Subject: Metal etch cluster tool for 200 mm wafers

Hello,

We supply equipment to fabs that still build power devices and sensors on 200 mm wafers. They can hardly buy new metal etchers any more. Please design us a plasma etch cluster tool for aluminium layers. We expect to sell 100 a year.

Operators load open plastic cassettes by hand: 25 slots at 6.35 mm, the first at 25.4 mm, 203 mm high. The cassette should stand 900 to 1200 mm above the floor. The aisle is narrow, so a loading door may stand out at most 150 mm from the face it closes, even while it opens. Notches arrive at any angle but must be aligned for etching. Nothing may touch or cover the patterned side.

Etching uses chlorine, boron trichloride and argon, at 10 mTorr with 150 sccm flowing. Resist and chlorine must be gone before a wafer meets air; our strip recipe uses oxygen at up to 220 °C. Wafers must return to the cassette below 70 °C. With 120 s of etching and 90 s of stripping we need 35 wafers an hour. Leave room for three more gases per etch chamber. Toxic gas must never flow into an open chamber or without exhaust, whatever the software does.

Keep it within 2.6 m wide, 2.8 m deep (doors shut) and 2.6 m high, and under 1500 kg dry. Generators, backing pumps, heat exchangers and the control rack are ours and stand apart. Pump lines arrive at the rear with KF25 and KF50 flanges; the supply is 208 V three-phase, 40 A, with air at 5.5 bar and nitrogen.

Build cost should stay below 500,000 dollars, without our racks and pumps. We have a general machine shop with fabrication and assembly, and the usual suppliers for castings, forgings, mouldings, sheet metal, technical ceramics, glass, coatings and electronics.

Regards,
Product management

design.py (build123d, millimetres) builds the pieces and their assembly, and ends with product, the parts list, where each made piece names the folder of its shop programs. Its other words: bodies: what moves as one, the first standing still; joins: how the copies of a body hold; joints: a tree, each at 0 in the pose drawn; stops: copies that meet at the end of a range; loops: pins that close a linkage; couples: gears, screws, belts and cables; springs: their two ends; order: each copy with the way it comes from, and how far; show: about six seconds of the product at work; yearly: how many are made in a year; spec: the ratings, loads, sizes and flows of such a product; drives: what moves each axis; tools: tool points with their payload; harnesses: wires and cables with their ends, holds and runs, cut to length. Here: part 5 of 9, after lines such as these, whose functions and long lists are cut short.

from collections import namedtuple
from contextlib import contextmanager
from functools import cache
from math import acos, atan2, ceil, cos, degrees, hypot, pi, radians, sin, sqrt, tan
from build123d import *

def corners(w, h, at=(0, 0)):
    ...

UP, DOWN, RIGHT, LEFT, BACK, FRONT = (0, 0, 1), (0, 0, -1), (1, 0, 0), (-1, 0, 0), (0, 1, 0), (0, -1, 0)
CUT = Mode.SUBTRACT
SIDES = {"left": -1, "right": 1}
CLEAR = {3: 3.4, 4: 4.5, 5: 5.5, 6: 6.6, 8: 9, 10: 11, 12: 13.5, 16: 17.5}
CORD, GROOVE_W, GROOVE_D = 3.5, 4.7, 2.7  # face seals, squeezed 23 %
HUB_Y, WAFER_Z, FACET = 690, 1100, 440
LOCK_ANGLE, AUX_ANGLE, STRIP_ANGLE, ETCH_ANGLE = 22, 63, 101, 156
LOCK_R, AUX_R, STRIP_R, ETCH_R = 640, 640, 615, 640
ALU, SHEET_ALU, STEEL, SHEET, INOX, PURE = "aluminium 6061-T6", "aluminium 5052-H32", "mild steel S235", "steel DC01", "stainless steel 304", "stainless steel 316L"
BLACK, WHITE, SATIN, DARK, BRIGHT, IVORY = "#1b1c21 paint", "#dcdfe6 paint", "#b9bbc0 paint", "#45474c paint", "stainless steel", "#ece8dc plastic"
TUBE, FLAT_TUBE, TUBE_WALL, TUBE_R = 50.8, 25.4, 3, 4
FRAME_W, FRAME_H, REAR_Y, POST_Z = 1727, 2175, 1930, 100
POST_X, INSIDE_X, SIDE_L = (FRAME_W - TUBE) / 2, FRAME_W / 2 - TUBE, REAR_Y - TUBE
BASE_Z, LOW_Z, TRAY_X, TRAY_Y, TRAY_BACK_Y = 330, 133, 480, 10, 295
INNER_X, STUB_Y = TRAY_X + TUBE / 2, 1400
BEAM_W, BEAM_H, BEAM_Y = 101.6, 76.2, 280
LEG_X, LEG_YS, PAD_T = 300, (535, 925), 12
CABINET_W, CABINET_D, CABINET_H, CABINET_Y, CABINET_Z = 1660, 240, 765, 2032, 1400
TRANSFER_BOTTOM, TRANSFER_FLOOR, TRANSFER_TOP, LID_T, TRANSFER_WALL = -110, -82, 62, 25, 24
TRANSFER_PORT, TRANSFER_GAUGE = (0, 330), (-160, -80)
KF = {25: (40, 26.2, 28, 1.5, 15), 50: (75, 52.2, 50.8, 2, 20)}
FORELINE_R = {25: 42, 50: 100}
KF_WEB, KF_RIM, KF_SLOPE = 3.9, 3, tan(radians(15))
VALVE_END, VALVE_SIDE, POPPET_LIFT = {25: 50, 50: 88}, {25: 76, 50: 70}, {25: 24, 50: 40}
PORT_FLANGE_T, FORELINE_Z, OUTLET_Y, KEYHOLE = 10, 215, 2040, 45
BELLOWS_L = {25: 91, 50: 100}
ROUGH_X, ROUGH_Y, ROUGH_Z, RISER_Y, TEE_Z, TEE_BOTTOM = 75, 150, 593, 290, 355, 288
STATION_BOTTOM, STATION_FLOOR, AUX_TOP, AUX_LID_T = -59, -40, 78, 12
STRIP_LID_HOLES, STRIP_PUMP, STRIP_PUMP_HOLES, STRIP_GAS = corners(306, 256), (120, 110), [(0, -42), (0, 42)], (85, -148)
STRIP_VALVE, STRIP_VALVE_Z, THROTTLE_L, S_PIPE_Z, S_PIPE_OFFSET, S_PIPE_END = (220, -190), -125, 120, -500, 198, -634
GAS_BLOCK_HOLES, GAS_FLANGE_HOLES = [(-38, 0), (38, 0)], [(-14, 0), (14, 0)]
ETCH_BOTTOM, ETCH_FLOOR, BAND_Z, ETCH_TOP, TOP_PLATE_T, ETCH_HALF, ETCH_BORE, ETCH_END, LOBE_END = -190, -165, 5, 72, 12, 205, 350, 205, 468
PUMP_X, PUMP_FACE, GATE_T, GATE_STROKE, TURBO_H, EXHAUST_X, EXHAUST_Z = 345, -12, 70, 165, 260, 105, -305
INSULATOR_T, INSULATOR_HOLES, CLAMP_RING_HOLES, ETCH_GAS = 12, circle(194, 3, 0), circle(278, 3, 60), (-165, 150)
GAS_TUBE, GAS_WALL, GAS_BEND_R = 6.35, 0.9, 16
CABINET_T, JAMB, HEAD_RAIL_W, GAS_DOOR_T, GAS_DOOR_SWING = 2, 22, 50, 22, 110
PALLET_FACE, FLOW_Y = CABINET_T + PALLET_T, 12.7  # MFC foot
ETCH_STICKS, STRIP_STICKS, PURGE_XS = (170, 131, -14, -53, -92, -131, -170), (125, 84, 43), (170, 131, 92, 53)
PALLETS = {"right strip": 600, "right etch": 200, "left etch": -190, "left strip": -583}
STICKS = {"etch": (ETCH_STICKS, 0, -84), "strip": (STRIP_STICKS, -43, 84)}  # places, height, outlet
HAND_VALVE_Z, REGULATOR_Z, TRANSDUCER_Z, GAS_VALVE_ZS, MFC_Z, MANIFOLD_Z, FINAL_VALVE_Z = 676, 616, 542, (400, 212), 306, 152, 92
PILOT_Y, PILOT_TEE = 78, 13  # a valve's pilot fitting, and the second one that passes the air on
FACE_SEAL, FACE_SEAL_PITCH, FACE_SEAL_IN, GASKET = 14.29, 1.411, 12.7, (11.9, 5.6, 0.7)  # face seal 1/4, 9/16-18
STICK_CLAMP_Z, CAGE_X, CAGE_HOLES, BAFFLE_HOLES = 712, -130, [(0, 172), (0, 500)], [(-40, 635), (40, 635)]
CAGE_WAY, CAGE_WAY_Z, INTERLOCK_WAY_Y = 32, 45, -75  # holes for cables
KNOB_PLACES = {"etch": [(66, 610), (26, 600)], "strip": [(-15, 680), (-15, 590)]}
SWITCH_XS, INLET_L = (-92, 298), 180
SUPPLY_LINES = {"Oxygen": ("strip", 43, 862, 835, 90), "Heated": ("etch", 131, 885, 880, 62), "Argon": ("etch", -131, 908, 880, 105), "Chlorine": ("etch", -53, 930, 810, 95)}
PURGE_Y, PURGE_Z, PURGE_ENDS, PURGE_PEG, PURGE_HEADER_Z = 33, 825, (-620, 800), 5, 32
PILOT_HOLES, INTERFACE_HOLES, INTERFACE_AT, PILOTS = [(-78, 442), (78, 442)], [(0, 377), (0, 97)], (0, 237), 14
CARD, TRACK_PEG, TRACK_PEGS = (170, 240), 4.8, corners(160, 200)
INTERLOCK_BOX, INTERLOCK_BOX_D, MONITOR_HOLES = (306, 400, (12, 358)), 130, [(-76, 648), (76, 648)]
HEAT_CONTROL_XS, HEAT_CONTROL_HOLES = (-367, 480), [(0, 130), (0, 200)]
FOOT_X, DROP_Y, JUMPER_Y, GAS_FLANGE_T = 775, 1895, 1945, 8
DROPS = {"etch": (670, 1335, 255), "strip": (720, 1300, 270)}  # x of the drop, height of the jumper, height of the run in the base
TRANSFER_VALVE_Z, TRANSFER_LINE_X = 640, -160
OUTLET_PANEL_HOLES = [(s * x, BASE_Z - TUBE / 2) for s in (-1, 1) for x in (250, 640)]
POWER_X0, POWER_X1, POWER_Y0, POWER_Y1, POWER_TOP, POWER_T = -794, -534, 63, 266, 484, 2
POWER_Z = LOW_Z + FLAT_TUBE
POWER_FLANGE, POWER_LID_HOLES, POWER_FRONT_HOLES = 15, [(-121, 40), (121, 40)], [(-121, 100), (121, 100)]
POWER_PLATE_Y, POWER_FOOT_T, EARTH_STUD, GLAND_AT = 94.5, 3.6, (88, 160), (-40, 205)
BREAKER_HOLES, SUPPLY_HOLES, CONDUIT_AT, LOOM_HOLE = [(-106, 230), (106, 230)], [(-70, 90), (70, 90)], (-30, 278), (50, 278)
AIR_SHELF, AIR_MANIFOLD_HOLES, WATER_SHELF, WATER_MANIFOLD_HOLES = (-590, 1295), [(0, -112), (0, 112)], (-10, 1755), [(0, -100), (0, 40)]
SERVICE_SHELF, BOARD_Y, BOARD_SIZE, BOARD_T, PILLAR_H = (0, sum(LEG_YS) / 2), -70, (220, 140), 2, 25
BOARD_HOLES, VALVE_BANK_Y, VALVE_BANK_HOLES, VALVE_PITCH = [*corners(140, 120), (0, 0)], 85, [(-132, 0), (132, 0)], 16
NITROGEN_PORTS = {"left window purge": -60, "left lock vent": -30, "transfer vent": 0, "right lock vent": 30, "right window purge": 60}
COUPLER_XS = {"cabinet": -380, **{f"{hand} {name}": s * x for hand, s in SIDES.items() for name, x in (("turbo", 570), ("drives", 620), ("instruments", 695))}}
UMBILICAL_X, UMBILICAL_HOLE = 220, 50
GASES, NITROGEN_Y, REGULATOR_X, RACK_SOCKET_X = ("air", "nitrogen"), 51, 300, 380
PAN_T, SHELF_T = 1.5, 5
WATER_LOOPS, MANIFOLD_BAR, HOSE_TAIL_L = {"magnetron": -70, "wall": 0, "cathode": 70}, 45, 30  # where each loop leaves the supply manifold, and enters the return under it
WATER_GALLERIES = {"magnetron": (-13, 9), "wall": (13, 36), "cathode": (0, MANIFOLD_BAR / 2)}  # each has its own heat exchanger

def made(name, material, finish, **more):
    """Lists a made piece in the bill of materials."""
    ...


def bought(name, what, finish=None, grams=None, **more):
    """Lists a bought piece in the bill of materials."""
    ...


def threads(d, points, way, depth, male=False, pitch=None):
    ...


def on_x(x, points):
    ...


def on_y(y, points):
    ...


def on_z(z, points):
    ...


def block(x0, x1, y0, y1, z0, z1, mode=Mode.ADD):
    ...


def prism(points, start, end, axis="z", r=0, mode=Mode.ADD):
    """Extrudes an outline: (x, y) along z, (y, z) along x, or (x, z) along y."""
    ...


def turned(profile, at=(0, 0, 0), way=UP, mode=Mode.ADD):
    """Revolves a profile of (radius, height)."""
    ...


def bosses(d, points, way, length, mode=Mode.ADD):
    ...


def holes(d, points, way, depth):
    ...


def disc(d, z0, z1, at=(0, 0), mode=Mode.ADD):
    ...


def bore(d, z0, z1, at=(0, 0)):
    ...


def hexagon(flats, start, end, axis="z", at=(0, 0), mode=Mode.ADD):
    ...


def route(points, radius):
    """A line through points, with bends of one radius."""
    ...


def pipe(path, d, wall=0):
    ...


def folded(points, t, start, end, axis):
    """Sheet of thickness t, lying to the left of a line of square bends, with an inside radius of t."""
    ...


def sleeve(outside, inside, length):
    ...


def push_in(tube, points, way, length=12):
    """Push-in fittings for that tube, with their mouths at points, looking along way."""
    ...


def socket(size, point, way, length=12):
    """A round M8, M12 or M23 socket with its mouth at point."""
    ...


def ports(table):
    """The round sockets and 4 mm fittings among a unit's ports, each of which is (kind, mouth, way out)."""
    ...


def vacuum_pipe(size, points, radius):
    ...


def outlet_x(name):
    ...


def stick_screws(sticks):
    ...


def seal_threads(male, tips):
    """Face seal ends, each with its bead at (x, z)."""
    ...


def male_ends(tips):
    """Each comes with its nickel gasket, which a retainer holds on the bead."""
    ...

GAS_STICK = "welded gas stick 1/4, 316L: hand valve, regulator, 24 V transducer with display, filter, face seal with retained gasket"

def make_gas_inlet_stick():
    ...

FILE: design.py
@bought("Spare gas stick", GAS_STICK + ", inlet capped", "#2f3f5f plastic", 1160, material=PURE, threads=seal_threads(True, [(0, -110)]))
def make_spare_gas_stick():
    stick, cap = make_gas_inlet_stick(), make_capped_gland()
    with BuildPart() as part:
        add(stick)
        with Locations((0, 0, HAND_VALVE_Z - TRANSDUCER_Z + INLET_L - 20)):
            add(cap)
    return part.part


def valve_body(x, z):
    turned([(0, -FLOW_Y), (14, -FLOW_Y), (14, 28), (18.5, 28), (18.5, 72, 2), (12, 72), (12, 69), (4, 69), (4, PILOT_Y), (0, PILOT_Y)], (x, 0, z), BACK)


def gas_valve(x, z):
    """A valve on a stub from z = 0, with a face seal nut beyond it."""
    way = 1 if z > 0 else -1
    bosses(10, [(x, 0, 0)], (0, 0, way), abs(z) + 32)
    valve_body(x, z)
    hexagon(19.05, *sorted((z + way * 24, z + way * (32 + FACE_SEAL_IN))), at=(x, 0))
    holes(FACE_SEAL, [(x, 0, z + way * 32)], (0, 0, way), FACE_SEAL_IN)
    holes(4.6, [(x, 0, 0)], (0, 0, way), abs(z) + 32)


@bought("Flow controller", "mass flow controller with air-operated inlet valve, face seal 1/4 with retained gasket, 24 V", "#d9dbe0 paint", 1150, material=PURE,
        threads=seal_threads(True, [(0, -62)]) + seal_threads(False, [(0, GAS_VALVE_ZS[0] - MFC_Z + 32)]))
def make_flow_controller():
    with BuildPart() as part:
        block(-12.7, 12.7, -FLOW_Y, FLOW_Y, -40, 40)
        prism(corners(28, 76), FLOW_Y, 100, "y", r=3)
        male_ends([(0, -62)])
        gas_valve(0, GAS_VALVE_ZS[0] - MFC_Z)
        bosses(8, [(0, PILOT_Y, GAS_VALVE_ZS[0] - MFC_Z - PILOT_TEE)], FRONT, 10)
    return part.part


def valve_manifold(kind):
    sticks, _, outlet = STICKS[kind]
    purges, up, down, header = PURGE_XS * (kind == "etch"), GAS_VALVE_ZS[1] - MANIFOLD_Z, FINAL_VALVE_Z - MANIFOLD_Z, PURGE_HEADER_Z - MANIFOLD_Z
    with BuildPart() as part:
        block(min(sticks) - 12, max(sticks) + 12, -FLOW_Y, 8.3, -12, 12)
        for x in purges:
            disc(8, header, 0, (x, 0))
            valve_body(x, down)
        if purges:
            block(min(purges) - 12, max(purges) + 12, -8, 8, header - 8, header + 8)
        for x, z in [(x, up) for x in sticks] + [(outlet, down)]:
            gas_valve(x, z)
        block(min(sticks) - 3, max(sticks) + 3, -3, 3, -3, 3, CUT)
        holes(CLEAR[4], [(x, -FLOW_Y, 7) for x in stick_screws(sticks)], BACK, 21)
    return part.part


def manifold_threads(kind):
    return seal_threads(False, [(x, GAS_VALVE_ZS[1] - MANIFOLD_Z + 32) for x in STICKS[kind][0]] + [(STICKS[kind][2], FINAL_VALVE_Z - MANIFOLD_Z - 32)])


@bought("Etch valve manifold", "welded manifold of 12 diaphragm valves 1/4, 316L, air to open", "white plastic", 4600, material=PURE, threads=manifold_threads("etch"))
def make_etch_valve_manifold():
    return valve_manifold("etch")


@bought("Strip valve manifold", "welded manifold of 4 diaphragm valves 1/4, 316L, air to open", "white plastic", 1500, material=PURE, threads=manifold_threads("strip"))
def make_strip_valve_manifold():
    return valve_manifold("strip")


def stick_clamp(sticks):
    with BuildPart() as part:
        block(min(sticks) - 10, max(sticks) + 10, 0, 21, -6, 6)
        with BuildSketch(Plane.XY), Locations(*[(x, 0) for x in sticks]):
            SlotCenterPoint((0, 0), (0, FLOW_Y), GAS_TUBE + 0.05)
        extrude(amount=6, both=True, mode=CUT)
        holes(CLEAR[4], [(x, 0, 0) for x in stick_screws(sticks)], BACK, 21)
    return part.part


@made("Etch stick clamp", ALU, "aluminium")
def make_etch_stick_clamp():
    return stick_clamp(ETCH_STICKS)


@made("Strip stick clamp", ALU, "aluminium")
def make_strip_stick_clamp():
    return stick_clamp(STRIP_STICKS)


@bought("Gas gland", "face seal 1/4 male with retained gasket, weld end, 316L", BRIGHT, 20, material=PURE, threads=seal_threads(True, [(0, 25)]))
def make_gas_gland():
    with BuildPart() as part:
        male_ends([(0, 25)])
    return part.part


@bought("Capped gland", "face seal 1/4 weld gland with nut and plug, 316L", BRIGHT, 60, material=PURE)
def make_capped_gland():
    with BuildPart() as part:
        disc(9, 0, 20)
        hexagon(19.05, 14, 35)
        hexagon(15.7, 35, 43)
        bore(4.6, 0, 25)
    return part.part


def purge_stick(kind, end, level):
    """From the nitrogen line through both knobs to the end of a manifold's bar."""
    (x0, z0), (x1, z1) = KNOB_PLACES[kind]
    peg = PURGE_PEG / 2 + 0.04
    with BuildPart() as part:
        for x, z in KNOB_PLACES[kind]:
            turned([(0, -4.5), (peg, -4.5), (peg, 0), (18, 0), (18, 50), (12, 60), (12, 85), (19, 85), (17, 130, 3), (0, 130)], (x, 0, z), BACK)
        pipe(route([(x0, PURGE_Y, z0), (x0, PURGE_Y, PURGE_Z - 1)], 0), GAS_TUBE, GAS_WALL)
        holes(GAS_TUBE + 0.05, [(x0 - 10, PURGE_Y, PURGE_Z)], RIGHT, 20)
        pipe(route([(x0, PURGE_Y, z0), (x1, PURGE_Y, z1)], 0), 9)
        pipe(route([(x1, PURGE_Y, z1), (x1, PURGE_Y, level + 80), (x1, FLOW_Y, level + 40), (x1, FLOW_Y, level), (end, FLOW_Y, level)], 12), GAS_TUBE, GAS_WALL)
    return part.part


PURGE_STICK = "welded nitrogen purge stick 1/4, 316L: hand valve, regulator and check valve, on two push-in pegs"


@bought("Etch purge stick", PURGE_STICK + ", 790 long", "black plastic", 800, material=PURE)
def make_etch_purge_stick():
    return purge_stick("etch", min(PURGE_XS) - 12, PURGE_HEADER_Z)


@bought("Strip purge stick", PURGE_STICK + ", 715 long", "black plastic", 790, material=PURE)
def make_strip_purge_stick():
    return purge_stick("strip", min(STRIP_STICKS) - 12, MANIFOLD_Z + STICKS["strip"][1])


SWITCH_BANK_PORTS = {"lead": ("lead", (-23.5, -14, -20), FRONT)}


@bought("Switch bank", "bank of four exhaust and door pressure switches, 24 V, stud M5", "black plastic", 260, threads=threads(5, [(0, 0, 0)], UP, 6, True))
def make_switch_bank():
    with BuildPart() as part:
        block(-85, 85, -16, 16, -3, 0)
        for x in (-70.5, -23.5, 23.5, 70.5):
            prism(corners(28, 28, (x, 0)), -40, -3, r=4)
            disc(12, -52, -40, (x, 0))
        disc(5, 0, 6)
    return part.part


CAGE_PORTS = {f"{kind} {name}": ("M12 4", (x, y, z), out) for kind, x in (("etch", -25), ("strip", 25)) for name, y, z, out in (("bus", 80, 170, DOWN), ("sticks", 180, 502, UP))}


@bought("Card cage", "gas panel card cage with two RS-485 repeaters, 24 V", "#c4c6c8 paint", 3200)
def make_card_cage():
    with BuildPart() as part:
        block(-53, 53, 0, 3, 160, 512)
        prism(corners(106, 308, (0, 336)), 3, 205, "y", r=3)
        block(-22, 22, 200, 205, 186, 204, CUT)
        holes(CLEAR[4], on_y(0, CAGE_HOLES), BACK, 3)
        ports(CAGE_PORTS)
    return part.part

@made("Exhaust baffle", SHEET_ALU, "#a9abad paint")
def make_exhaust_baffle():
    with BuildPart() as part:
        folded([(200, 655), (0, 655), (0, 620)], CABINET_T, -60, 85, "x")
        holes(CLEAR[4], on_y(0, BAFFLE_HOLES), BACK, CABINET_T)
    return part.part


def supply_ways(kind, stick, z, end, y):
    """The line from the left pallet's stick to the inlet, and the branch from the right one into its side."""
    line, branch = ([(x, PALLET_FACE + FLOW_Y, HAND_VALVE_Z + INLET_L + STICKS[kind][1]), (x, PALLET_FACE + FLOW_Y, z), (x, y, z)] for x in (PALLETS[f"{hand} {kind}"] + stick for hand in SIDES))
    return [*line, (end, y, z)], branch


SUPPLIES = {gas: supply_ways(*sizes) for gas, sizes in SUPPLY_LINES.items()}
PURGE_TAPS = [x + KNOB_PLACES[name.split()[1]][0][0] for name, x in PALLETS.items()]
TEE_HOLE, TEE_COPE = 4, 6.4


def supply_line(gas):
    line, branch = SUPPLIES[gas]
    with BuildPart() as part:
        pipe(route(from_start(line), GAS_BEND_R), GAS_TUBE, GAS_WALL)
        holes(TEE_HOLE, [Vector(branch[-1]) - line[0]], FRONT, GAS_TUBE)
    return part.part


def branch_way(gas):
    """Gives the tube's corners, and the point of the line's axis that it is coped to."""
    start, bend, tee = from_start(SUPPLIES[gas][1])
    return [start, bend, tee - Vector(BACK)], tee


def supply_branch(gas):
    way, tee = branch_way(gas)
    with BuildPart() as part:
        pipe(route(way, GAS_BEND_R), GAS_TUBE, GAS_WALL)
        holes(TEE_COPE, [tee - (GAS_TUBE, 0, 0)], RIGHT, 2 * GAS_TUBE)
    return part.part


@made("Chlorine supply line", PURE, BRIGHT)
def make_chlorine_supply_line():
    return supply_line("Chlorine")


@made("Chlorine supply branch", PURE, BRIGHT)
def make_chlorine_supply_branch():
    return supply_branch("Chlorine")


@made("Argon supply line", PURE, BRIGHT)
def make_argon_supply_line():
    return supply_line("Argon")


@made("Argon supply branch", PURE, BRIGHT)
def make_argon_supply_branch():
    return supply_branch("Argon")


@made("Oxygen supply line", PURE, BRIGHT)
def make_oxygen_supply_line():
    return supply_line("Oxygen")


@made("Oxygen supply branch", PURE, BRIGHT)
def make_oxygen_supply_branch():
    return supply_branch("Oxygen")


@made("Heated supply line", PURE, BRIGHT)
def make_heated_supply_line():
    return supply_line("Heated")


@made("Heated supply branch", PURE, BRIGHT)
def make_heated_supply_branch():
    return supply_branch("Heated")


@made("Nitrogen supply line", PURE, BRIGHT)
def make_nitrogen_supply_line():
    with BuildPart() as part:
        pipe(route([(x, 0, 0) for x in PURGE_ENDS], 0), GAS_TUBE, GAS_WALL)
        holes(TEE_HOLE, [(x, 0, 0) for x in PURGE_TAPS], DOWN, GAS_TUBE)
    return part.part


@bought("Supply jacket", "wrap-on line heater jacket 24 x 1200, moulded to a line with two drops, 208 V 50 W, with thermal fuse", "#b8563a plastic", 330, material="silicone")
def make_supply_jacket():
    line, branch = ([(*way[0][:2], CABINET_H + 10), *way[1:]] for way in SUPPLIES["Heated"])
    end, y, z = line[-1]
    with BuildPart() as core:
        pipe(route(line, GAS_BEND_R), GAS_TUBE - 0.2)
        pipe(route(branch, GAS_BEND_R), GAS_TUBE - 0.3)
    with BuildPart() as part:
        pipe(route([*line[:-1], (end - 14, y, z)], GAS_BEND_R), 24)
        pipe(route(branch, GAS_BEND_R), 22)
        bosses(27, [(x, y, z) for x in range(end - 90, line[0][0], -130)], RIGHT, 20)
        add(core.part, mode=CUT)
    return part.part


def track_holes(x, z):
    holes(TRACK_PEG, [(x + u, 0, z + v) for u, v in TRACK_PEGS], FRONT, 5)


@made("Control plate", SHEET, WHITE)
def make_control_plate():
    with BuildPart() as part:
        prism(corners(216, 500, (0, 320)), -5, 0, "y", r=5)
        holes(4, on_y(0, PILOT_HOLES + INTERFACE_HOLES), FRONT, 5)
        track_holes(*INTERFACE_AT)
    return part.part


PILOT_OUTLETS, PILOT_INLET, PILOT_SOCKET = [(65 - 10 * k, -19, 488) for k in range(PILOTS)], (-83, -22, 420), (58, -38, 400)


@bought("Pilot manifold", "manifold of 14 solenoid pilot valves, 24 V 0.5 W each", "#33282c plastic", 800)
def make_pilot_manifold():
    with BuildPart() as part:
        block(-85, 85, -8, 0, 424, 460)
        block(-71, 71, -30, -8, 408, 476)
        with Locations((0, -42, 442)), GridLocations(10, 1, 14, 1):
            Box(9, 24, 58)
        prism(corners(28, 16, PILOT_SOCKET[::2]), PILOT_SOCKET[1], -8, "y")
        push_in(4, PILOT_OUTLETS, UP)
        push_in(8, [PILOT_INLET], LEFT)
        holes(CLEAR[4], on_y(0, PILOT_HOLES), FRONT, 8)
    return part.part


BOARD_RESTS = [(-16, 84), (16, 84)]  # behind the plugs and fuses


@bought("Board track", "snap-in mounting track for boards 170 x 240 x 2, PVC, with end stops, two rests and four push-in pegs", "white plastic", 180, material="PVC")
def make_board_track():
    edge, end, top = CARD[0] / 2 + 0.05, CARD[1] / 2 + 0.05, PILLAR_H + BOARD_T + 0.05
    half = [(edge + 2, 0), (edge + 2, top + 2.5), (edge + 0.8, top + 2.5), (edge - 0.7, top), (edge, top), (edge, PILLAR_H), (edge - 2, PILLAR_H), (edge, PILLAR_H - 4), (edge, 2)]
    with BuildPart() as part:
        prism(half + [(-x, z) for x, z in half[::-1]], -end - 3, end + 3, "y")
        with Locations(*on_z(PILLAR_H, corners(2 * edge - 2, 2 * end + 3))):
            Box(2, 3, BOARD_T, align=(Align.CENTER, Align.CENTER, Align.MIN))
        bosses(6, on_z(0, BOARD_RESTS), UP, PILLAR_H)
        bosses(TRACK_PEG + 0.1, on_z(0, TRACK_PEGS), DOWN, 4.5)
    return part.part


def card():
    with BuildPart() as part:
        prism(corners(*CARD), 0, BOARD_T, r=0.5)
    return part.part


Plug = namedtuple("Plug", "ref at nets amps")
INTERFACE_PLUGS = {"supply": Plug("J1", (-40, 3), ("+24V", "BUS_A", "GND", "BUS_B", "PERMIT"), 1.2),
                   "pilots": Plug("J2", (PILOT_SOCKET[0], 78), (*(f"PILOT{k + 1}" for k in range(PILOTS)), "PERMIT", "PERMIT"), 0.3),
                   "cage": Plug("J3", (-43, 94), ("V_CAGE", "BUS_A", "GND", "BUS_B"), 0.9)}
INTERLOCK_PLUGS = {"rack": Plug("J1", (0, 100), ("+24V", "GND", "BUS_A", "BUS_B", "LOOP_IN", "LOOP_OUT"), 4.9),
                   **{name: Plug(f"J{k + 2}", (x, 100), (f"V{k + 1}", "BUS_A", "GND", "BUS_B", f"PERMIT{k + 1}"), 0.9) for k, (name, x) in enumerate(zip(PALLETS, (62, 32, -32, -62)))},
                   "right switches": Plug("J6", (62, -30), ("CHAIN", "RIGHT_OK"), 0.03), "left switches": Plug("J7", (-62, -30), ("RIGHT_OK", "LEFT_OK"), 0.03),
                   "monitor": Plug("J8", (0, -30), ("CHAIN", "LEFT_OK", "GND", "ALL_OK"), 0.1),
                   "right flow": Plug("J9", (32, -90), ("CHAIN", "GND", "RIGHT_FLOW"), 0.08), "left flow": Plug("J10", (-32, -90), ("CHAIN", "GND", "LEFT_FLOW"), 0.08),
                   "rear stop": Plug("J11", (-62, -90), ("STOPS", "REAR_OK"), 0.35), "front stop": Plug("J12", (32, -30), ("REAR_OK", "CHAIN"), 0.35),
                   "right vacuum": Plug("J13", (62, -90), ("RIGHT_FLOW", "RIGHT_READY"), 0.03), "left vacuum": Plug("J14", (-32, -30), ("LEFT_FLOW", "LEFT_READY"), 0.03)}


@made("Interface board", "FR4", "#1c4a30 plastic")
def make_interface_board():
    return card()


@bought("Board pillar", "snap-top board pillar, nylon, 25 high, stud M3", "white plastic", 1, threads=threads(3, [(0, 0, 0)], DOWN, 5, True))
def make_board_pillar():
    barb = PILLAR_H + BOARD_T + 0.05
    with BuildPart() as part:
        turned([(0, -5), (1.5, -5), (1.5, 0), (3.5, 0), (3.5, PILLAR_H), (1.55, PILLAR_H), (1.55, barb), (1.85, barb), (1, barb + 3), (0, barb + 3)])
        block(-0.45, 0.45, -4, 4, PILLAR_H - 3, barb + 3, CUT)
    return part.part


@made("Interface cover", SHEET, WHITE)
def make_interface_cover():
    with BuildPart() as part:
        folded([(0, 387), (0, 365), (-38, 365), (-38, 109), (0, 109), (0, 87)][::-1], CABINET_T, -92, 92, "x")
        for x0, x1, z0, z1 in ((-58, -28, 316, 346), (2, 78, 281, 348), (-68, -14, 214, 267), (0, 58, 200, 246), (-70, 84, 147, 173)):
            block(x0, x1, -42, -36, z0, z1, CUT)
        holes(CLEAR[4], on_y(0, INTERFACE_HOLES), FRONT, CABINET_T)
    return part.part


INTERLOCK_PLATE, INTERLOCK_LID_HOLES, INTERLOCK_LEDGE = (270, 330), [(INTERLOCK_BOX[2][0] + 100, z) for z in (300, 400)], 65


@made("Interlock box", SHEET, WHITE)
def make_interlock_box():
    """A pan round the board's plate; one wall is folded in as a ledge for the lid's screws."""
    width, height, (x, z) = INTERLOCK_BOX
    (x0, z0), _, (x1, z1), _ = corners(width, height, (x, z))
    front, relief, root, gap = -INTERLOCK_BOX_D, 2 * CABINET_T, -3 * CABINET_T, CABINET_T + 0.5
    with BuildPart() as part:
        folded([(x1, root), (x1, 0), (x0, 0), (x0, root)], CABINET_T, z0 + relief, z1 - relief, "z")
        folded([(root, z0), (0, z0), (0, z1), (root, z1)], CABINET_T, x0 + relief, x1 - relief, "x")
        folded([(x1 - INTERLOCK_LEDGE, front), (x1, front), (x1, root)], CABINET_T, z0 + gap, z1 - gap, "z")
        block(x0, x0 + CABINET_T, front, root, z0 + gap, z1 - gap)
        for level in (z0, z1 - CABINET_T):
            block(x0, x1, front, root, level, level + CABINET_T)
        prism(corners(*(side + 1 for side in INTERLOCK_PLATE), (x, z)), -CABINET_T, 0, "y", r=5, mode=CUT)
        holes(40, [(x, INTERLOCK_WAY_Y, z0)], UP, height)
        holes(4, on_y(front, INTERLOCK_LID_HOLES), BACK, CABINET_T)
    return part.part


@made("Interlock plate", SHEET, WHITE)
def make_interlock_plate():
    with BuildPart() as part:
        prism(corners(*INTERLOCK_PLATE, INTERLOCK_BOX[2]), -5, 0, "y", r=5)
        track_holes(*INTERLOCK_BOX[2])
    return part.part


@made("Interlock board", "FR4", "#1c4a30 plastic")
def make_interlock_board():
    blank = card()
    with BuildPart() as part:
        add(blank)
        prism(corners(6, 12, (-47, -CARD[1] / 2)), 0, BOARD_T, r=2, mode=CUT)  # the notch that tells it from an interface board
    return part.part


@made("Interlock lid", SHEET, WHITE)
def make_interlock_lid():
    with BuildPart() as part:
        prism(corners(*INTERLOCK_BOX), -CABINET_T, 0, "y", r=4)
        holes(CLEAR[4], on_y(0, INTERLOCK_LID_HOLES), FRONT, CABINET_T)
    return part.part


@made("Lid grip", ALU, "#4a4f52 paint")
def make_lid_grip():
    with BuildPart() as part:
        prism(corners(28, 146, (INTERLOCK_LID_HOLES[0][0], 350)), -10, 0, "y", r=13)
        holes(CLEAR[4], on_y(0, INTERLOCK_LID_HOLES), FRONT, 10)
        holes(8, on_y(-5, INTERLOCK_LID_HOLES), FRONT, 5)
    return part.part


MONITOR_PORTS = {"lead": ("lead", (-68, -20, 606), LEFT)}


@bought("Exhaust monitor", "cabinet exhaust and gas leak monitor, 24 V", WHITE, 600)
def make_exhaust_monitor():
    with BuildPart() as part:
        block(-84, 84, -3, 0, 590, 706)
        block(-68, 68, -36, -3, 594, 702)
        for x in (-56, -18, 20):
            block(x, x + 32, -36, -26, 618, 656, CUT)
        holes(CLEAR[4], on_y(0, MONITOR_HOLES), FRONT, 3)
    return part.part


HEAT_CONTROL_PORTS = {name: ("M12 power 5" if name == "platen" else "M12 power 4", (x, y, -94), DOWN)
                      for name, x, y in (("supply", 22, 108), ("onward", -22, 108), ("platen", 0, 140), ("line", 0, 175), ("jackets", 0, 208))}


@bought("Heat controller", "three-zone heater controller 208 V 10 A, fused outputs, over-temperature cut-out, with display", "black plastic", 900, threads=threads(4, on_z(0, HEAT_CONTROL_HOLES), DOWN, 8))
def make_heat_controller():
    with BuildPart() as part:
        prism(corners(80, 82, (0, -41)), 90, 225, "y", r=3)
        block(-24, 24, 225, 230, -74, -30)
        holes(4, on_z(0, HEAT_CONTROL_HOLES), DOWN, 8)
        ports(HEAT_CONTROL_PORTS)
    return part.part


# ---------------------------------------------------------------- Lines and boxes in the base
def at_station(angle, radius, *point):
    return tuple((Pos(0, HUB_Y, WAFER_Z) * Rot(0, 0, angle - 90) * Pos(radius, 0, 0) * Pos(*point)).position)


def strip_foot(s):
    """Where a strip chamber's S-pipe comes down into the base, and the pipe's bearing."""
    x, y, _ = at_station(s * STRIP_ANGLE, STRIP_R, *STRIP_VALVE, 0)
    bearing = acos((s * FOOT_X - x) / S_PIPE_OFFSET)
    return s * FOOT_X, y + S_PIPE_OFFSET * sin(bearing), degrees(bearing)


def to_the_rear(size, x, y, z):
    return [(x, y, z - KF_WEB - KF[size][4]), (x, y, FORELINE_Z), (x, OUTLET_Y - KF[size][4], FORELINE_Z)]


TRANSFER_LINE_Y = HUB_Y + TRANSFER_PORT[1] + VALVE_SIDE[25] + KF_WEB + KF[25][4]
FORELINES = {"Lock foreline": (25, to_the_rear(25, ROUGH_X, ROUGH_Y, TEE_BOTTOM)),
             "Transfer foreline": (25, [(0, TRANSFER_LINE_Y, TRANSFER_VALVE_Z), (0, 1200, TRANSFER_VALVE_Z), *to_the_rear(25, TRANSFER_LINE_X, 1200, 0)[1:]])}
GAS_LINES, JUMPERS = {}, {}
for hand, s in SIDES.items():
    FORELINES[f"{hand.title()} etch foreline"] = (25, to_the_rear(25, *at_station(s * ETCH_ANGLE, ETCH_R, PUMP_X + EXHAUST_X + KF_WEB + VALVE_END[25], 0, EXHAUST_Z - VALVE_SIDE[25])))
    FORELINES[f"{hand.title()} strip foreline"] = (50, to_the_rear(50, *strip_foot(s)[:2], WAFER_Z + S_PIPE_END - BELLOWS_L[50]))
    for kind, (drop_x, jumper_z, run_z) in DROPS.items():
        x, y, z = at_station(s * ETCH_ANGLE, ETCH_R, *ETCH_GAS, ETCH_BOTTOM) if kind == "etch" else at_station(s * STRIP_ANGLE, STRIP_R, *STRIP_GAS, STATION_BOTTOM)
        drop = [(s * drop_x, JUMPER_Y, jumper_z), (s * drop_x, DROP_Y, jumper_z), (s * drop_x, DROP_Y, run_z)]
        rise = [(s * drop_x, 1090, run_z), (s * drop_x, 1090, 580), (s * drop_x, 880, 580), (s * 420, 880, 580), (s * 380, 1000, 580), (x, y, 580)] if kind == "etch" else \
            [(s * drop_x, y, run_z), (s * drop_x, y, 640), (x, y, 760)]
        GAS_LINES[f"{hand} {kind}"] = [*drop, *rise, (x, y, z - GAS_FLANGE_T)]
        start = (outlet_x(f"{hand} {kind}"), CABINET_Y + PALLET_FACE + FLOW_Y)
        JUMPERS[f"{hand} {kind}"] = [(*start, CABINET_Z + FINAL_VALVE_Z + STICKS[kind][1] - 57), (*start, jumper_z), (s * drop_x, JUMPER_Y + 55, jumper_z), drop[0]]


def from_start(points):
    return [Vector(p) - Vector(points[0]) for p in points]


def foreline(name):
    size, points = FORELINES[name]
    return vacuum_pipe(size, from_start(points), FORELINE_R[size])


def gas_line(points):
    with BuildPart() as part:
        pipe(route(from_start(points), GAS_BEND_R), GAS_TUBE, GAS_WALL)
    return part.part


@made("Lock foreline", INOX, BRIGHT)
def make_lock_foreline():
    return foreline("Lock foreline")


@made("Transfer foreline", INOX, BRIGHT)
def make_transfer_foreline():
    return foreline("Transfer foreline")


@made("Left etch foreline", INOX, BRIGHT)
def make_left_etch_foreline():
    return foreline("Left etch foreline")


@made("Right etch foreline", INOX, BRIGHT)
def make_right_etch_foreline():
    return foreline("Right etch foreline")


@made("Left strip foreline", INOX, BRIGHT)
def make_left_strip_foreline():
    return foreline("Left strip foreline")


@made("Right strip foreline", INOX, BRIGHT)
def make_right_strip_foreline():
    return foreline("Right strip foreline")


@made("Left etch gas line", PURE, BRIGHT)
def make_left_etch_gas_line():
    return gas_line(GAS_LINES["left etch"])


@made("Right etch gas line", PURE, BRIGHT)
def make_right_etch_gas_line():
    return gas_line(GAS_LINES["right etch"])


@made("Left strip gas line", PURE, BRIGHT)
def make_left_strip_gas_line():
    return gas_line(GAS_LINES["left strip"])


@made("Right strip gas line", PURE, BRIGHT)
def make_right_strip_gas_line():
    return gas_line(GAS_LINES["right strip"])


@made("Left etch jumper", PURE, BRIGHT)
def make_left_etch_jumper():
    return gas_line(JUMPERS["left etch"])


@made("Right etch jumper", PURE, BRIGHT)
def make_right_etch_jumper():
    return gas_line(JUMPERS["right etch"])


@made("Left strip jumper", PURE, BRIGHT)
def make_left_strip_jumper():
    return gas_line(JUMPERS["left strip"])


@made("Right strip jumper", PURE, BRIGHT)
def make_right_strip_jumper():
    return gas_line(JUMPERS["right strip"])


@made("Transfer riser", INOX, BRIGHT)
def make_transfer_riser():
    return sleeve(28, 25, WAFER_Z + TRANSFER_BOTTOM - PORT_FLANGE_T - TRANSFER_VALVE_Z - VALVE_END[25] - KF_WEB - KF[25][4])


@made("Gas flange", PURE, BRIGHT)
def make_gas_flange():
    with BuildPart() as part:
        prism(corners(40, 20), -GAS_FLANGE_T, 0, r=6)
        bore(4.6, -GAS_FLANGE_T, 0)
        bore(14, -GROOVE_D, 0)
        holes(CLEAR[4], on_z(0, GAS_FLANGE_HOLES), DOWN, GAS_FLANGE_T)
    return part.part


def jacket(d, length):
    """A silicone heater jacket with its straps."""
    straps = [length * (k + 0.5) / round(length / 130) for k in range(round(length / 130))]
    with BuildPart() as part:
        disc(d, 0, length)
        bosses(d + 3, [(0, 0, z - 10) for z in straps], UP, 20)
        bore(GAS_TUBE - 0.2, 0, length)
    return part.part


@bought("Thick jacket", "wrap-on line heater jacket 42 x 900, 208 V 60 W, with thermal fuse", "#b8563a plastic", 500, material="silicone")
def make_thick_jacket():
    return jacket(42, 900)


@bought("Thin jacket", "wrap-on line heater jacket 24 x 900, 208 V 40 W, with thermal fuse", "#b8563a plastic", 250, material="silicone")
def make_thin_jacket():
    return jacket(24, 900)


def formed_jacket(line):
    """A jacket moulded round the two bends where an etch line rises from the base."""
    foot, *bends, end = from_start(GAS_LINES[line])[3:7]
    points = [bends[0] + (foot - bends[0]).normalized() * 190, *bends, bends[1] + (end - bends[1]).normalized() * 190]
    with BuildPart() as core:
        pipe(route([foot, *bends, end], GAS_BEND_R), GAS_TUBE - 0.2)
    with BuildPart() as part:
        pipe(route(points, 24), 42)
        for a, b in zip(points, points[1:]):
            bosses(45, [(a + b) / 2], b - a, 20)
        add(core.part, mode=CUT)
    return part.part


FORMED_JACKET = "wrap-on line heater jacket 42 x 590, moulded to two bends, 208 V 36 W, with thermal fuse"


@bought("Left formed jacket", FORMED_JACKET, "#b8563a plastic", 330, material="silicone")
def make_left_formed_jacket():
    return formed_jacket("left etch")


@bought("Right formed jacket", FORMED_JACKET, "#b8563a plastic", 330, material="silicone")
def make_right_formed_jacket():
    return formed_jacket("right etch")


@made("Outlet panel", INOX, "#77797c paint")
def make_outlet_panel():
    """Its keyholes pass over the forelines' flanges; lifted to its screws, it carries their tubes."""
    with BuildPart() as part:
        prism(corners(2 * INSIDE_X + 40, BASE_Z - LOW_Z, (0, (BASE_Z + LOW_Z) / 2)), 0, 3, "y", r=5)
        for size, points in FORELINES.values():
            x, slot = points[-1][0], KF[size][2] + 0.2
            holes(slot, [(x, 0, FORELINE_Z)], BACK, 3)
            block(x - slot / 2, x + slot / 2, 0, 3, FORELINE_Z, FORELINE_Z + KEYHOLE, CUT)
            holes(KF[size][0] + 2, [(x, 0, FORELINE_Z + KEYHOLE)], BACK, 3)
        holes(CLEAR[5], on_y(0, OUTLET_PANEL_HOLES), BACK, 3)
        holes(16, [(x, 0, FORELINE_Z) for x in (-REGULATOR_X, REGULATOR_X, RACK_SOCKET_X)], BACK, 3)  # M16 x 1
        holes(25, [(x, 0, FORELINE_Z) for x in COUPLER_XS.values()], BACK, 3)  # M25 x 1.5
        holes(UMBILICAL_HOLE, [(s * UMBILICAL_X, 0, FORELINE_Z) for s in (-1, 1)], BACK, 3)
    return part.part


@made("Base side panel", STEEL, "#55575a paint")
def make_base_side_panel():
    with BuildPart() as part:
        block(-1.5, 1.5, 0, STUB_Y - TRAY_BACK_Y - TUBE, 0, BASE_Z - TUBE - POWER_Z)
    return part.part


@made("Drip pan", SHEET, BLACK)
def make_drip_pan():
    with BuildPart() as part:
        folded([(-TRAY_X, FLAT_TUBE), (-TRAY_X, 0), (TRAY_X, 0), (TRAY_X, FLAT_TUBE)], PAN_T, BEAM_Y + BEAM_W / 2, REAR_Y, "y")
    return part.part


@made("Side pan", SHEET, BLACK)
def make_side_pan():
    x0, x1 = -INSIDE_X, -TRAY_X - TUBE
    with BuildPart() as part:
        folded([(x0, FLAT_TUBE), (x0, 0), (x1, 0), (x1, FLAT_TUBE)], PAN_T, BEAM_Y + BEAM_W / 2, REAR_Y, "y")
    return part.part


@made("Tray floor", STEEL, BLACK)
def make_tray_floor():
    x = (POWER_X0 + POWER_X1) / 2
    with BuildPart() as part:
        block(-INSIDE_X - x, -TRAY_X - TUBE - x, -100, 100, -8, 0)
    return part.part


POWER_W, POWER_D, POWER_H = POWER_X1 - POWER_X0, POWER_Y1 - POWER_Y0, POWER_TOP - POWER_Z
POWER_BOX = Pos((POWER_X0 + POWER_X1) / 2, (POWER_Y0 + POWER_Y1) / 2, POWER_Z)


@made("Power box", SHEET, BLACK)
def make_power_box():
    """Back and sides, with flanges for the cover; it stands on the tray floor."""
    w, d, h = POWER_W / 2, POWER_D / 2, POWER_H - POWER_T
    front = POWER_T - d
    with BuildPart() as part:
        folded([(w - POWER_FLANGE, front), (w, front), (w, d), (-w, d), (-w, front), (POWER_FLANGE - w, front)], POWER_T, 0, h - 6, "z")
        for lip in ([(w, h - 6), (w, h), (w - POWER_FLANGE, h)], [(POWER_FLANGE - w, h), (-w, h), (-w, h - 6)]):
            folded(lip, POWER_T, front + 30, d - 30, "y")
        holes(4, on_z(h, POWER_LID_HOLES), DOWN, POWER_T)
        holes(4, on_y(front, POWER_FRONT_HOLES), BACK, POWER_T)
        holes(40.5, on_x(w, [CONDUIT_AT, LOOM_HOLE]), LEFT, POWER_T)
        holes(16, on_x(w, [GLAND_AT]), LEFT, POWER_T)
    return part.part


@made("Power plate", SHEET, BLACK)
def make_power_plate():
    with BuildPart() as part:
        prism(corners(POWER_W - 24, 290, (0, 160)), 0, 5, "y", r=5)
        holes(6, on_y(0, [EARTH_STUD]), BACK, 5)
        holes(4, on_y(0, BREAKER_HOLES + SUPPLY_HOLES), BACK, 5)
    return part.part


@made("Power box cover", SHEET, "#232427 paint")
def make_power_box_cover():
    d = POWER_D / 2
    with BuildPart() as part:
        folded([(d, POWER_H), (-d, POWER_H), (-d, 0)], POWER_T, -POWER_W / 2, POWER_W / 2, "x")
        holes(CLEAR[4], on_z(POWER_H, POWER_LID_HOLES), DOWN, POWER_T)
        holes(CLEAR[4], on_y(-d, POWER_FRONT_HOLES), BACK, POWER_T)
        holes(7, [(-98 + 10 * i + 5 * (k % 2), -d, 12 + 9 * k) for i in range(10) for k in range(9)], BACK, POWER_T)
    return part.part


RAIL_Z, RAIL_TERMINAL_Y = 230, -30
RAIL_UNITS = {"isolator": (54, 3), "supply breaker": (9, 2), "heater breaker": (-36, 3), "contactor": (-81, 2)}  # middle, and modules of 17.5
SUPPLY_TERMINALS = {"mains": (68, -45, 60), "output": (68, -100, 115)}


@bought("Breaker rail", "rail 35 with isolator 40 A, breakers 6 A and 13 A on a comb bar, and three-pole heater contactor 25 A with 24 V coil, 208 V", "light grey plastic", 1900)
def make_breaker_rail():
    half = [(-3, 42.5), (-47, 42.5), (-47, 22.5), (-68, 22.5)]
    with BuildPart() as part:
        block(-112, 112, -POWER_FOOT_T, 0, RAIL_Z - 17.5, RAIL_Z + 17.5)
        for name, (x, modules) in RAIL_UNITS.items():
            prism([(y, RAIL_Z + z) for y, z in half] + [(y, RAIL_Z - z) for y, z in half[::-1]], x - 8.75 * modules, x + 8.75 * modules, "x")
            holes(7, [(x + 17.5 * (k - (modules - 1) / 2), -47, RAIL_Z + z) for k in range(modules) for z in (-32, 32)], BACK, 6)
            if name != "contactor":
                block(x - 7 * modules, x + 7 * modules, -78, -68, RAIL_Z, RAIL_Z + 8)
        holes(CLEAR[4], on_y(0, BREAKER_HOLES), FRONT, POWER_FOOT_T)
    return part.part


@bought("Power supply", "power supply 208 V to 24 V 480 W with fan, outputs fused 12 A", "aluminium", 1600)
def make_power_supply():
    with BuildPart() as part:
        block(-80, 80, -POWER_FOOT_T, 0, 40, 140)
        block(-60, 60, -125, -3, 28, 152)
        for x, y, z in SUPPLY_TERMINALS.values():
            block(60, x, y - 16, y + 16, z - 8, z + 8)
        for d in (30, 46, 62, 78):
            turned(corners(4, 3, (d / 2, 1.5)), (0, -125, 90), BACK, CUT)
        holes(CLEAR[4], on_y(0, SUPPLY_HOLES), FRONT, POWER_FOOT_T)
    return part.part


@bought("Conduit elbow", "pulling elbow for 40 mm conduit, die cast", "#8f99a6 paint", 450, threads=threads(40, [(0, 0, 0)], LEFT, 12, True, 1.5))
def make_conduit_elbow():
    with BuildPart() as part:
        turned([(0, -12), (20, -12), (20, 0), (29, 0), (29, 26), (25, 26), (25, 70), (0, 70)], way=RIGHT)
        prism([(50, -24), (50, 30), (64, 38), (132, -34), (122, -48), (72, -48)], -27, 27, "y", r=8)
        disc(54, -80, -35, (95, 0))
        holes(34, [(-12, 0, 0)], RIGHT, 88)
        bore(34, -80, -22, (92, 0))
        holes(34, [(66, 0, 0)], (1, 0, -1), 42)
    return part.part


@bought("Conduit nut", "lock nut M40 x 1.5", "zinc steel", 25, threads=threads(40, [(0, 0, 0)], UP, 6, False, 1.5))
def make_conduit_nut():
    with BuildPart() as part:
        hexagon(48, 0, 6)
        bore(40, 0, 6)
    return part.part


@bought("Earth stud", "earthing stud M6, brass, with collar and captive nut", "brass", 20, threads=threads(6, [(0, 0, 0)], DOWN, 5, True))
def make_earth_stud():
    with BuildPart() as part:
        disc(6, -5, 24)
        hexagon(13, 0, 10)
        hexagon(10, 14, 19)
    return part.part


@bought("Loom grommet", "rubber grommet for a hole of 40.5, bore 32", "black rubber", 12, material="rubber EPDM")
def make_loom_grommet():
    with BuildPart() as part:
        turned([(16, -5), (23, -5, 1), (23, -POWER_T), (20.25, -POWER_T), (20.25, 0), (23, 0), (23, 3, 1), (16, 3)])
    return part.part


@bought("Cable bush", "strain relief bush for a hole of 16, gripping 7 to 9", "black rubber", 4, material="TPE")
def make_cable_bush():
    with BuildPart() as part:
        turned([(4, -8), (7, -8), (9, -POWER_T), (8, -POWER_T), (8, 0), (11, 0), (11, 3), (6, 12), (4, 12)])
    return part.part


@made("Service shelf", STEEL, BLACK)
def make_service_shelf():
    with BuildPart() as part:
        prism(corners(300, LEG_YS[1] - LEG_YS[0] - TUBE), -SHELF_T, 0, r=5)
        holes(3, [(x, BOARD_Y + y, 0) for x, y in BOARD_HOLES], DOWN, SHELF_T)
        holes(5, [(x, VALVE_BANK_Y + y, 0) for x, y in VALVE_BANK_HOLES], DOWN, SHELF_T)
    return part.part


def mainframe_plugs():
    """The mainframe board's connectors, by what each serves: a drive or valve node, a pair of switches, or a gauge."""
    rows = [("supply", (-38, -60), 10), ("rack", (36, 60), 0.15), ("valve bank", (0, 60), 0.4), ("air manifold", (-36, 60), 0.4), ("transfer gauge", (-58, 4), 0.05)]
    for hand, s in SIDES.items():
        column = [("etch slit", 0.01), ("strip slit", 0.01), ("lock slit", 0.01), ("lock gauge", 0.05), ("door", 0.08), ("door cylinder", 0.01), ("elevator", 2.8)]
        column = [("lower robot" if s < 0 else "upper robot", 1.4), *((f"{hand} {name}", amps) for name, amps in column)]
        rows += [(name, (98 * s, 59.5 - 17 * k), amps) for k, (name, amps) in enumerate(column)]

    def nets(name, amps):
        tag = name.upper().replace(" ", "_")
        own = {"supply": ("+24V_IN", "GND", "STOP", "GND"), "rack": ("RACK_A", "RACK_B", "GND", "LOOP", "STOP")}
        return own.get(name) or ((f"V_{tag}", "BUS_A", "GND", "BUS_B") if amps > 0.1 else ("+24V", "GND", tag) if "gauge" in name else ("+24V", f"{tag}_1", "GND", f"{tag}_2"))

    return {name: Plug(f"J{k}", at, nets(name, amps), amps) for k, (name, at, amps) in enumerate(rows, 1)}


MAINFRAME_PLUGS = mainframe_plugs()


@made("Mainframe board", "FR4", "#17603a plastic")
def make_mainframe_board():
    with BuildPart() as part:
        prism(corners(*BOARD_SIZE), 0, BOARD_T, r=3)
        holes(3.2, on_z(0, BOARD_HOLES), UP, BOARD_T)
    return part.part


VALVE_BANK = ["left door cylinder", "left lock slit", "left lock vent", "left lock roughing", "left strip slit", "left etch slit", "transfer roughing",
              "transfer vent", "right etch slit", "right strip slit", "right lock roughing", "right lock vent", "right lock slit", "right door cylinder"]
BANK_PORTS = {name: [(VALVE_PITCH * (k - 6.5), y, 42) for y in (-36, -20)[:1 + name.endswith(("cylinder", "slit"))]] for k, name in enumerate(VALVE_BANK)}
BANK_INLETS, BANK_SOCKET = [(-100, 72, 18), (100, 72, 18)], (0, -52, 42)


@bought("Valve bank", "manifold of 14 solenoid valves with RS-485 node and a nitrogen gallery, 24 V 0.5 A, 5.5 bar", "#3a3c42 plastic", 2100)
def make_valve_bank():
    with BuildPart() as part:
        block(-140, 140, -20, 20, 0, 8)
        block(-120, 120, -45, 60, 0, 30)
        block(-30, 30, -62, -45, 0, 30)
        with Locations((0, 15, 45)), GridLocations(VALVE_PITCH, 1, len(VALVE_BANK), 1):
            Box(VALVE_PITCH - 1, 50, 30)
        for ports in BANK_PORTS.values():
            push_in(2 + 2 * len(ports), ports, UP)
        push_in(6, [(x, NITROGEN_Y, 42) for x in NITROGEN_PORTS.values()], UP)
        push_in(8, BANK_INLETS, BACK)
        socket(12, BANK_SOCKET, UP)
        holes(CLEAR[5], on_z(0, VALVE_BANK_HOLES), UP, 8)
    return part.part


REGULATOR_OUTLETS = [(x, -122, 0) for x in (-10, 10)]


@bought("Supply regulator", "filter regulator with gauge and shut-off, 1 to 8 bar, on a bulkhead inlet M16 x 1", "#3a3c42 plastic", 380, threads=threads(16, [(0, 0, 0)], BACK, 8, True, 1))
def make_supply_regulator():
    with BuildPart() as part:
        turned([(0, -70), (11, -70), (11, 0), (8, 0), (8, 8), (6.5, 8), (6.5, 24), (0, 24)], way=BACK)
        prism(corners(44, 40, (0, -90)), -20, 20, r=4)
        turned([(0, -70), (16, -70, 8), (16, 34), (13, 34), (13, 62, 3), (0, 62)], (0, -90, 0))
        bosses(30, [(22, -90, 0)], RIGHT, 14)
        push_in(8, REGULATOR_OUTLETS, FRONT)
        holes(8, [(0, 24, 0)], FRONT, 100)
    return part.part


@bought("Rack socket", "M12 bulkhead coupler, 5 poles, thread M16 x 1", "nickel", 40, threads=threads(16, [(0, 0, 0)], BACK, 6, True, 1))
def make_rack_socket():
    with BuildPart() as part:
        hexagon(20, -10, 0, "y")
        bosses(16, [(0, 0, 0)], BACK, 6)
        socket(12, (0, -22, 0), FRONT)
        socket(12, (0, 18, 0), BACK)
    return part.part


@bought("Panel coupler", "M23 bulkhead coupler, 12 poles, coded, thread M25 x 1.5", "nickel", 110, threads=threads(25, [(0, 0, 0)], BACK, 6, True, 1.5))
def make_panel_coupler():
    with BuildPart() as part:
        hexagon(30, -10, 0, "y")
        bosses(25, [(0, 0, 0)], BACK, 6)
        socket(23, (0, -22, 0), FRONT)
        socket(23, (0, 18, 0), BACK)
    return part.part


@made("Air shelf", STEEL, BLACK)
def make_air_shelf():
    with BuildPart() as part:
        prism(corners(150, 250, (25, 0)), 0, SHELF_T, r=5)
        holes(5, on_z(0, AIR_MANIFOLD_HOLES), UP, SHELF_T)
    return part.part


AIR_MANIFOLD_SOCKET, AIR_MANIFOLD_INLET = (-15, 114, 46), (25, 114, 46)
AIR_VALVES = {"left strip isolation": 0, "left strip lift": 1, "cooler lift": 2, "cooling gas": 3, "left strip gas": 4, "orienter lift": 5, "right strip lift": 6, "right strip isolation": 7,
              "right etch lift": 8, "right etch gate": 9, "right etch foreline": 10, "right strip gas": 11, "left etch lift": 15, "left etch gate": 16, "left etch foreline": 17}
AIR_PORTS = [[(-50, 10 * k - 93, z) for z in (24.5, 14)] for k in range(18)]


@bought("Air manifold", "manifold of 18 solenoid valves with RS-485 node, 24 V 0.5 A, 5.5 bar", "#e4e4df plastic", 1900)
def make_air_manifold():
    with BuildPart() as part:
        block(-42, 42, -120, 120, 0, 8)
        block(-42, 42, -102, 102, 8, 30)
        with Locations((6, -8, 42)), GridLocations(1, 10, 1, 18):
            Box(68, 9, 24)
        block(-38, 42, 84, 102, 30, 62)
        socket(12, AIR_MANIFOLD_SOCKET, BACK)
        push_in(8, [AIR_MANIFOLD_INLET], BACK)
        push_in(4, [port for pair in AIR_PORTS for port in pair], LEFT, 8)
        holes(CLEAR[5], on_z(0, AIR_MANIFOLD_HOLES), UP, 8)
    return part.part


@made("Water shelf", STEEL, BLACK)
def make_water_shelf():
    with BuildPart() as part:
        prism(corners(150, 380, (0, 25)), 0, SHELF_T, r=5)
        holes(5, on_z(0, WATER_MANIFOLD_HOLES), UP, SHELF_T)
    return part.part


@bought("Water manifold", "stackable coolant manifold with three separate circuits, each with a main tail and two tails for 10 mm hose, stainless", BRIGHT, 2900)
def make_water_manifold():
    half, reach = MANIFOLD_BAR / 2, MANIFOLD_BAR / 2 + HOSE_TAIL_L
    with BuildPart() as part:
        block(-half, half, -120, 120, 0, MANIFOLD_BAR)
        for y in WATER_LOOPS.values():
            hexagon(19, -half - 8, half + 8, "x", (y, half))
        bosses(11, [(-reach, y, half) for y in WATER_LOOPS.values()], RIGHT, 2 * reach)
        for loop, (x, z) in WATER_GALLERIES.items():  # the heat exchangers' hoses go on the main tails: one rises, and two turn aside
            tail = [(x, 145, z), (65 if x > 0 else -65, 145, z)] if x else [(0, 138, z), (0, 168, z + 45)]
            pipe(route([(x, 120, z), *tail], 20 if x else 30), 16, 2)
            holes(11, [(x, 120, z)], FRONT, 130 - WATER_LOOPS[loop])
            if x:
                holes(9, [(x, WATER_LOOPS[loop], z)], UP if z < half else DOWN, 19)
        holes(8, [(-reach, y, half) for y in WATER_LOOPS.values()], RIGHT, 2 * reach)
        holes(CLEAR[5], on_z(0, WATER_MANIFOLD_HOLES), UP, MANIFOLD_BAR)
    return part.part


@bought("Cable duct", "slotted cable duct 25 x 25, self-adhesive", "white plastic", 40)
def make_cable_duct():
    with BuildPart() as part:
        block(-12.5, 12.5, -25, 0, 0, 190)
        block(-11, 11, -23.5, -1.5, 0, 190, CUT)
        with Locations(*[(0, -13, 15 + 20 * k) for k in range(9)]):
            Box(26, 16, 5, mode=CUT)
    return part.part


@bought("Panel catch", "panel catch, weld-on", "blackened steel", 40, material=STEEL)
def make_panel_catch():
    with BuildPart() as part:
        block(-15, 15, -4, 0, -20, 20)
        bosses(12, [(0, -4, 0)], FRONT, 10)
    return part.part


# ---------------------------------------------------------------- Putting it together
PLACES, BODIES, JOINS, ORDER = {}, {"frame": []}, [], []
JOINTS, DRIVES, STOPS, LOOPS, COUPLES, SPRINGS, TOOLS, MATES = ([] for _ in range(8))
ENDS, HARNESSES = {}, []

FRAMES, STEPS, MOVING, PUSHED = [Location()], [ORDER], ["frame"], {}
HUB, CABINET = Pos(0, HUB_Y, WAFER_Z), Pos(0, CABINET_Y, CABINET_Z)


def station(angle, radius=0):
    return HUB * Rot(0, 0, angle - 90) * Pos(radius, 0, 0)


def facing(point, way):
    return Plane(point, z_dir=way).location


def spot(*point):
    """A point of the frame in hand, in the product's frame."""
    return [round(v, 4) for v in (FRAMES[-1] * Pos(*point)).position]


def heading(way):
    return [round(v, 6) for v in (FRAMES[-1] * Pos(*way)).position - FRAMES[-1].position]


@contextmanager
def within(place):
    FRAMES.append(FRAMES[-1] * place)
    yield
    FRAMES.pop()


@contextmanager
def body(name):
    MOVING.append(name)
    yield
    MOVING.pop()


@contextmanager
def pushed(names, move):
    """These copies are held off their place meanwhile."""
    PUSHED.update({name: heading(move) for name in names})
    yield
    PUSHED.clear()


def step(names, way=UP, travel=300, path=None, **more):
    how = more or ({"path": [heading(move) for move in path]} if path else {"from": heading(way), "travel": travel})
    if PUSHED:
        how["aside"] = dict(PUSHED)
    STEPS[-1].append({"put": names, **(how if any("put" in s for s in STEPS[-1]) else {})})


@contextmanager
def group(name, way=UP, travel=600, path=None):
    """What is built aside, and then goes in as one."""
    STEPS.append([])
    yield
    steps = STEPS.pop()
    STEPS[-1].append({"group": name, "steps": steps})
    step(["@" + name], way, travel, path)


def place(piece, at=Location(), on=None, **joins):
    """A new copy, on a body, with its joins (weld=copy, press=[copies], ...)."""
    PLACES.setdefault(piece, []).append(FRAMES[-1] * (at if isinstance(at, Location) else Pos(*at)))
    name = f"{piece}-{len(PLACES[piece])}"
    BODIES.setdefault(on or MOVING[-1], []).append(name)
    for kind, others in joins.items():
        JOINS.extend([name, other, kind] for other in ([others] if isinstance(others, str) else others))
    return name


def put(piece, at=Location(), way=UP, travel=300, path=None, on=None, **joins):
    name = place(piece, at, on, **joins)
    step([name], way, travel, path)
    return name


def put_all(piece, places, way=UP, travel=300, path=None, **joins):
    names = [place(piece, at, **joins) for at in places]
    step(names, way, travel, path)
    return names


def put_unit(fixed, moving, at, on, way=UP, travel=300, path=None):
    """The two parts of a bought unit, the second on another body."""
    names = [place(fixed, at), place(moving, at, on)]
    step(names, way, travel, path)
    return names
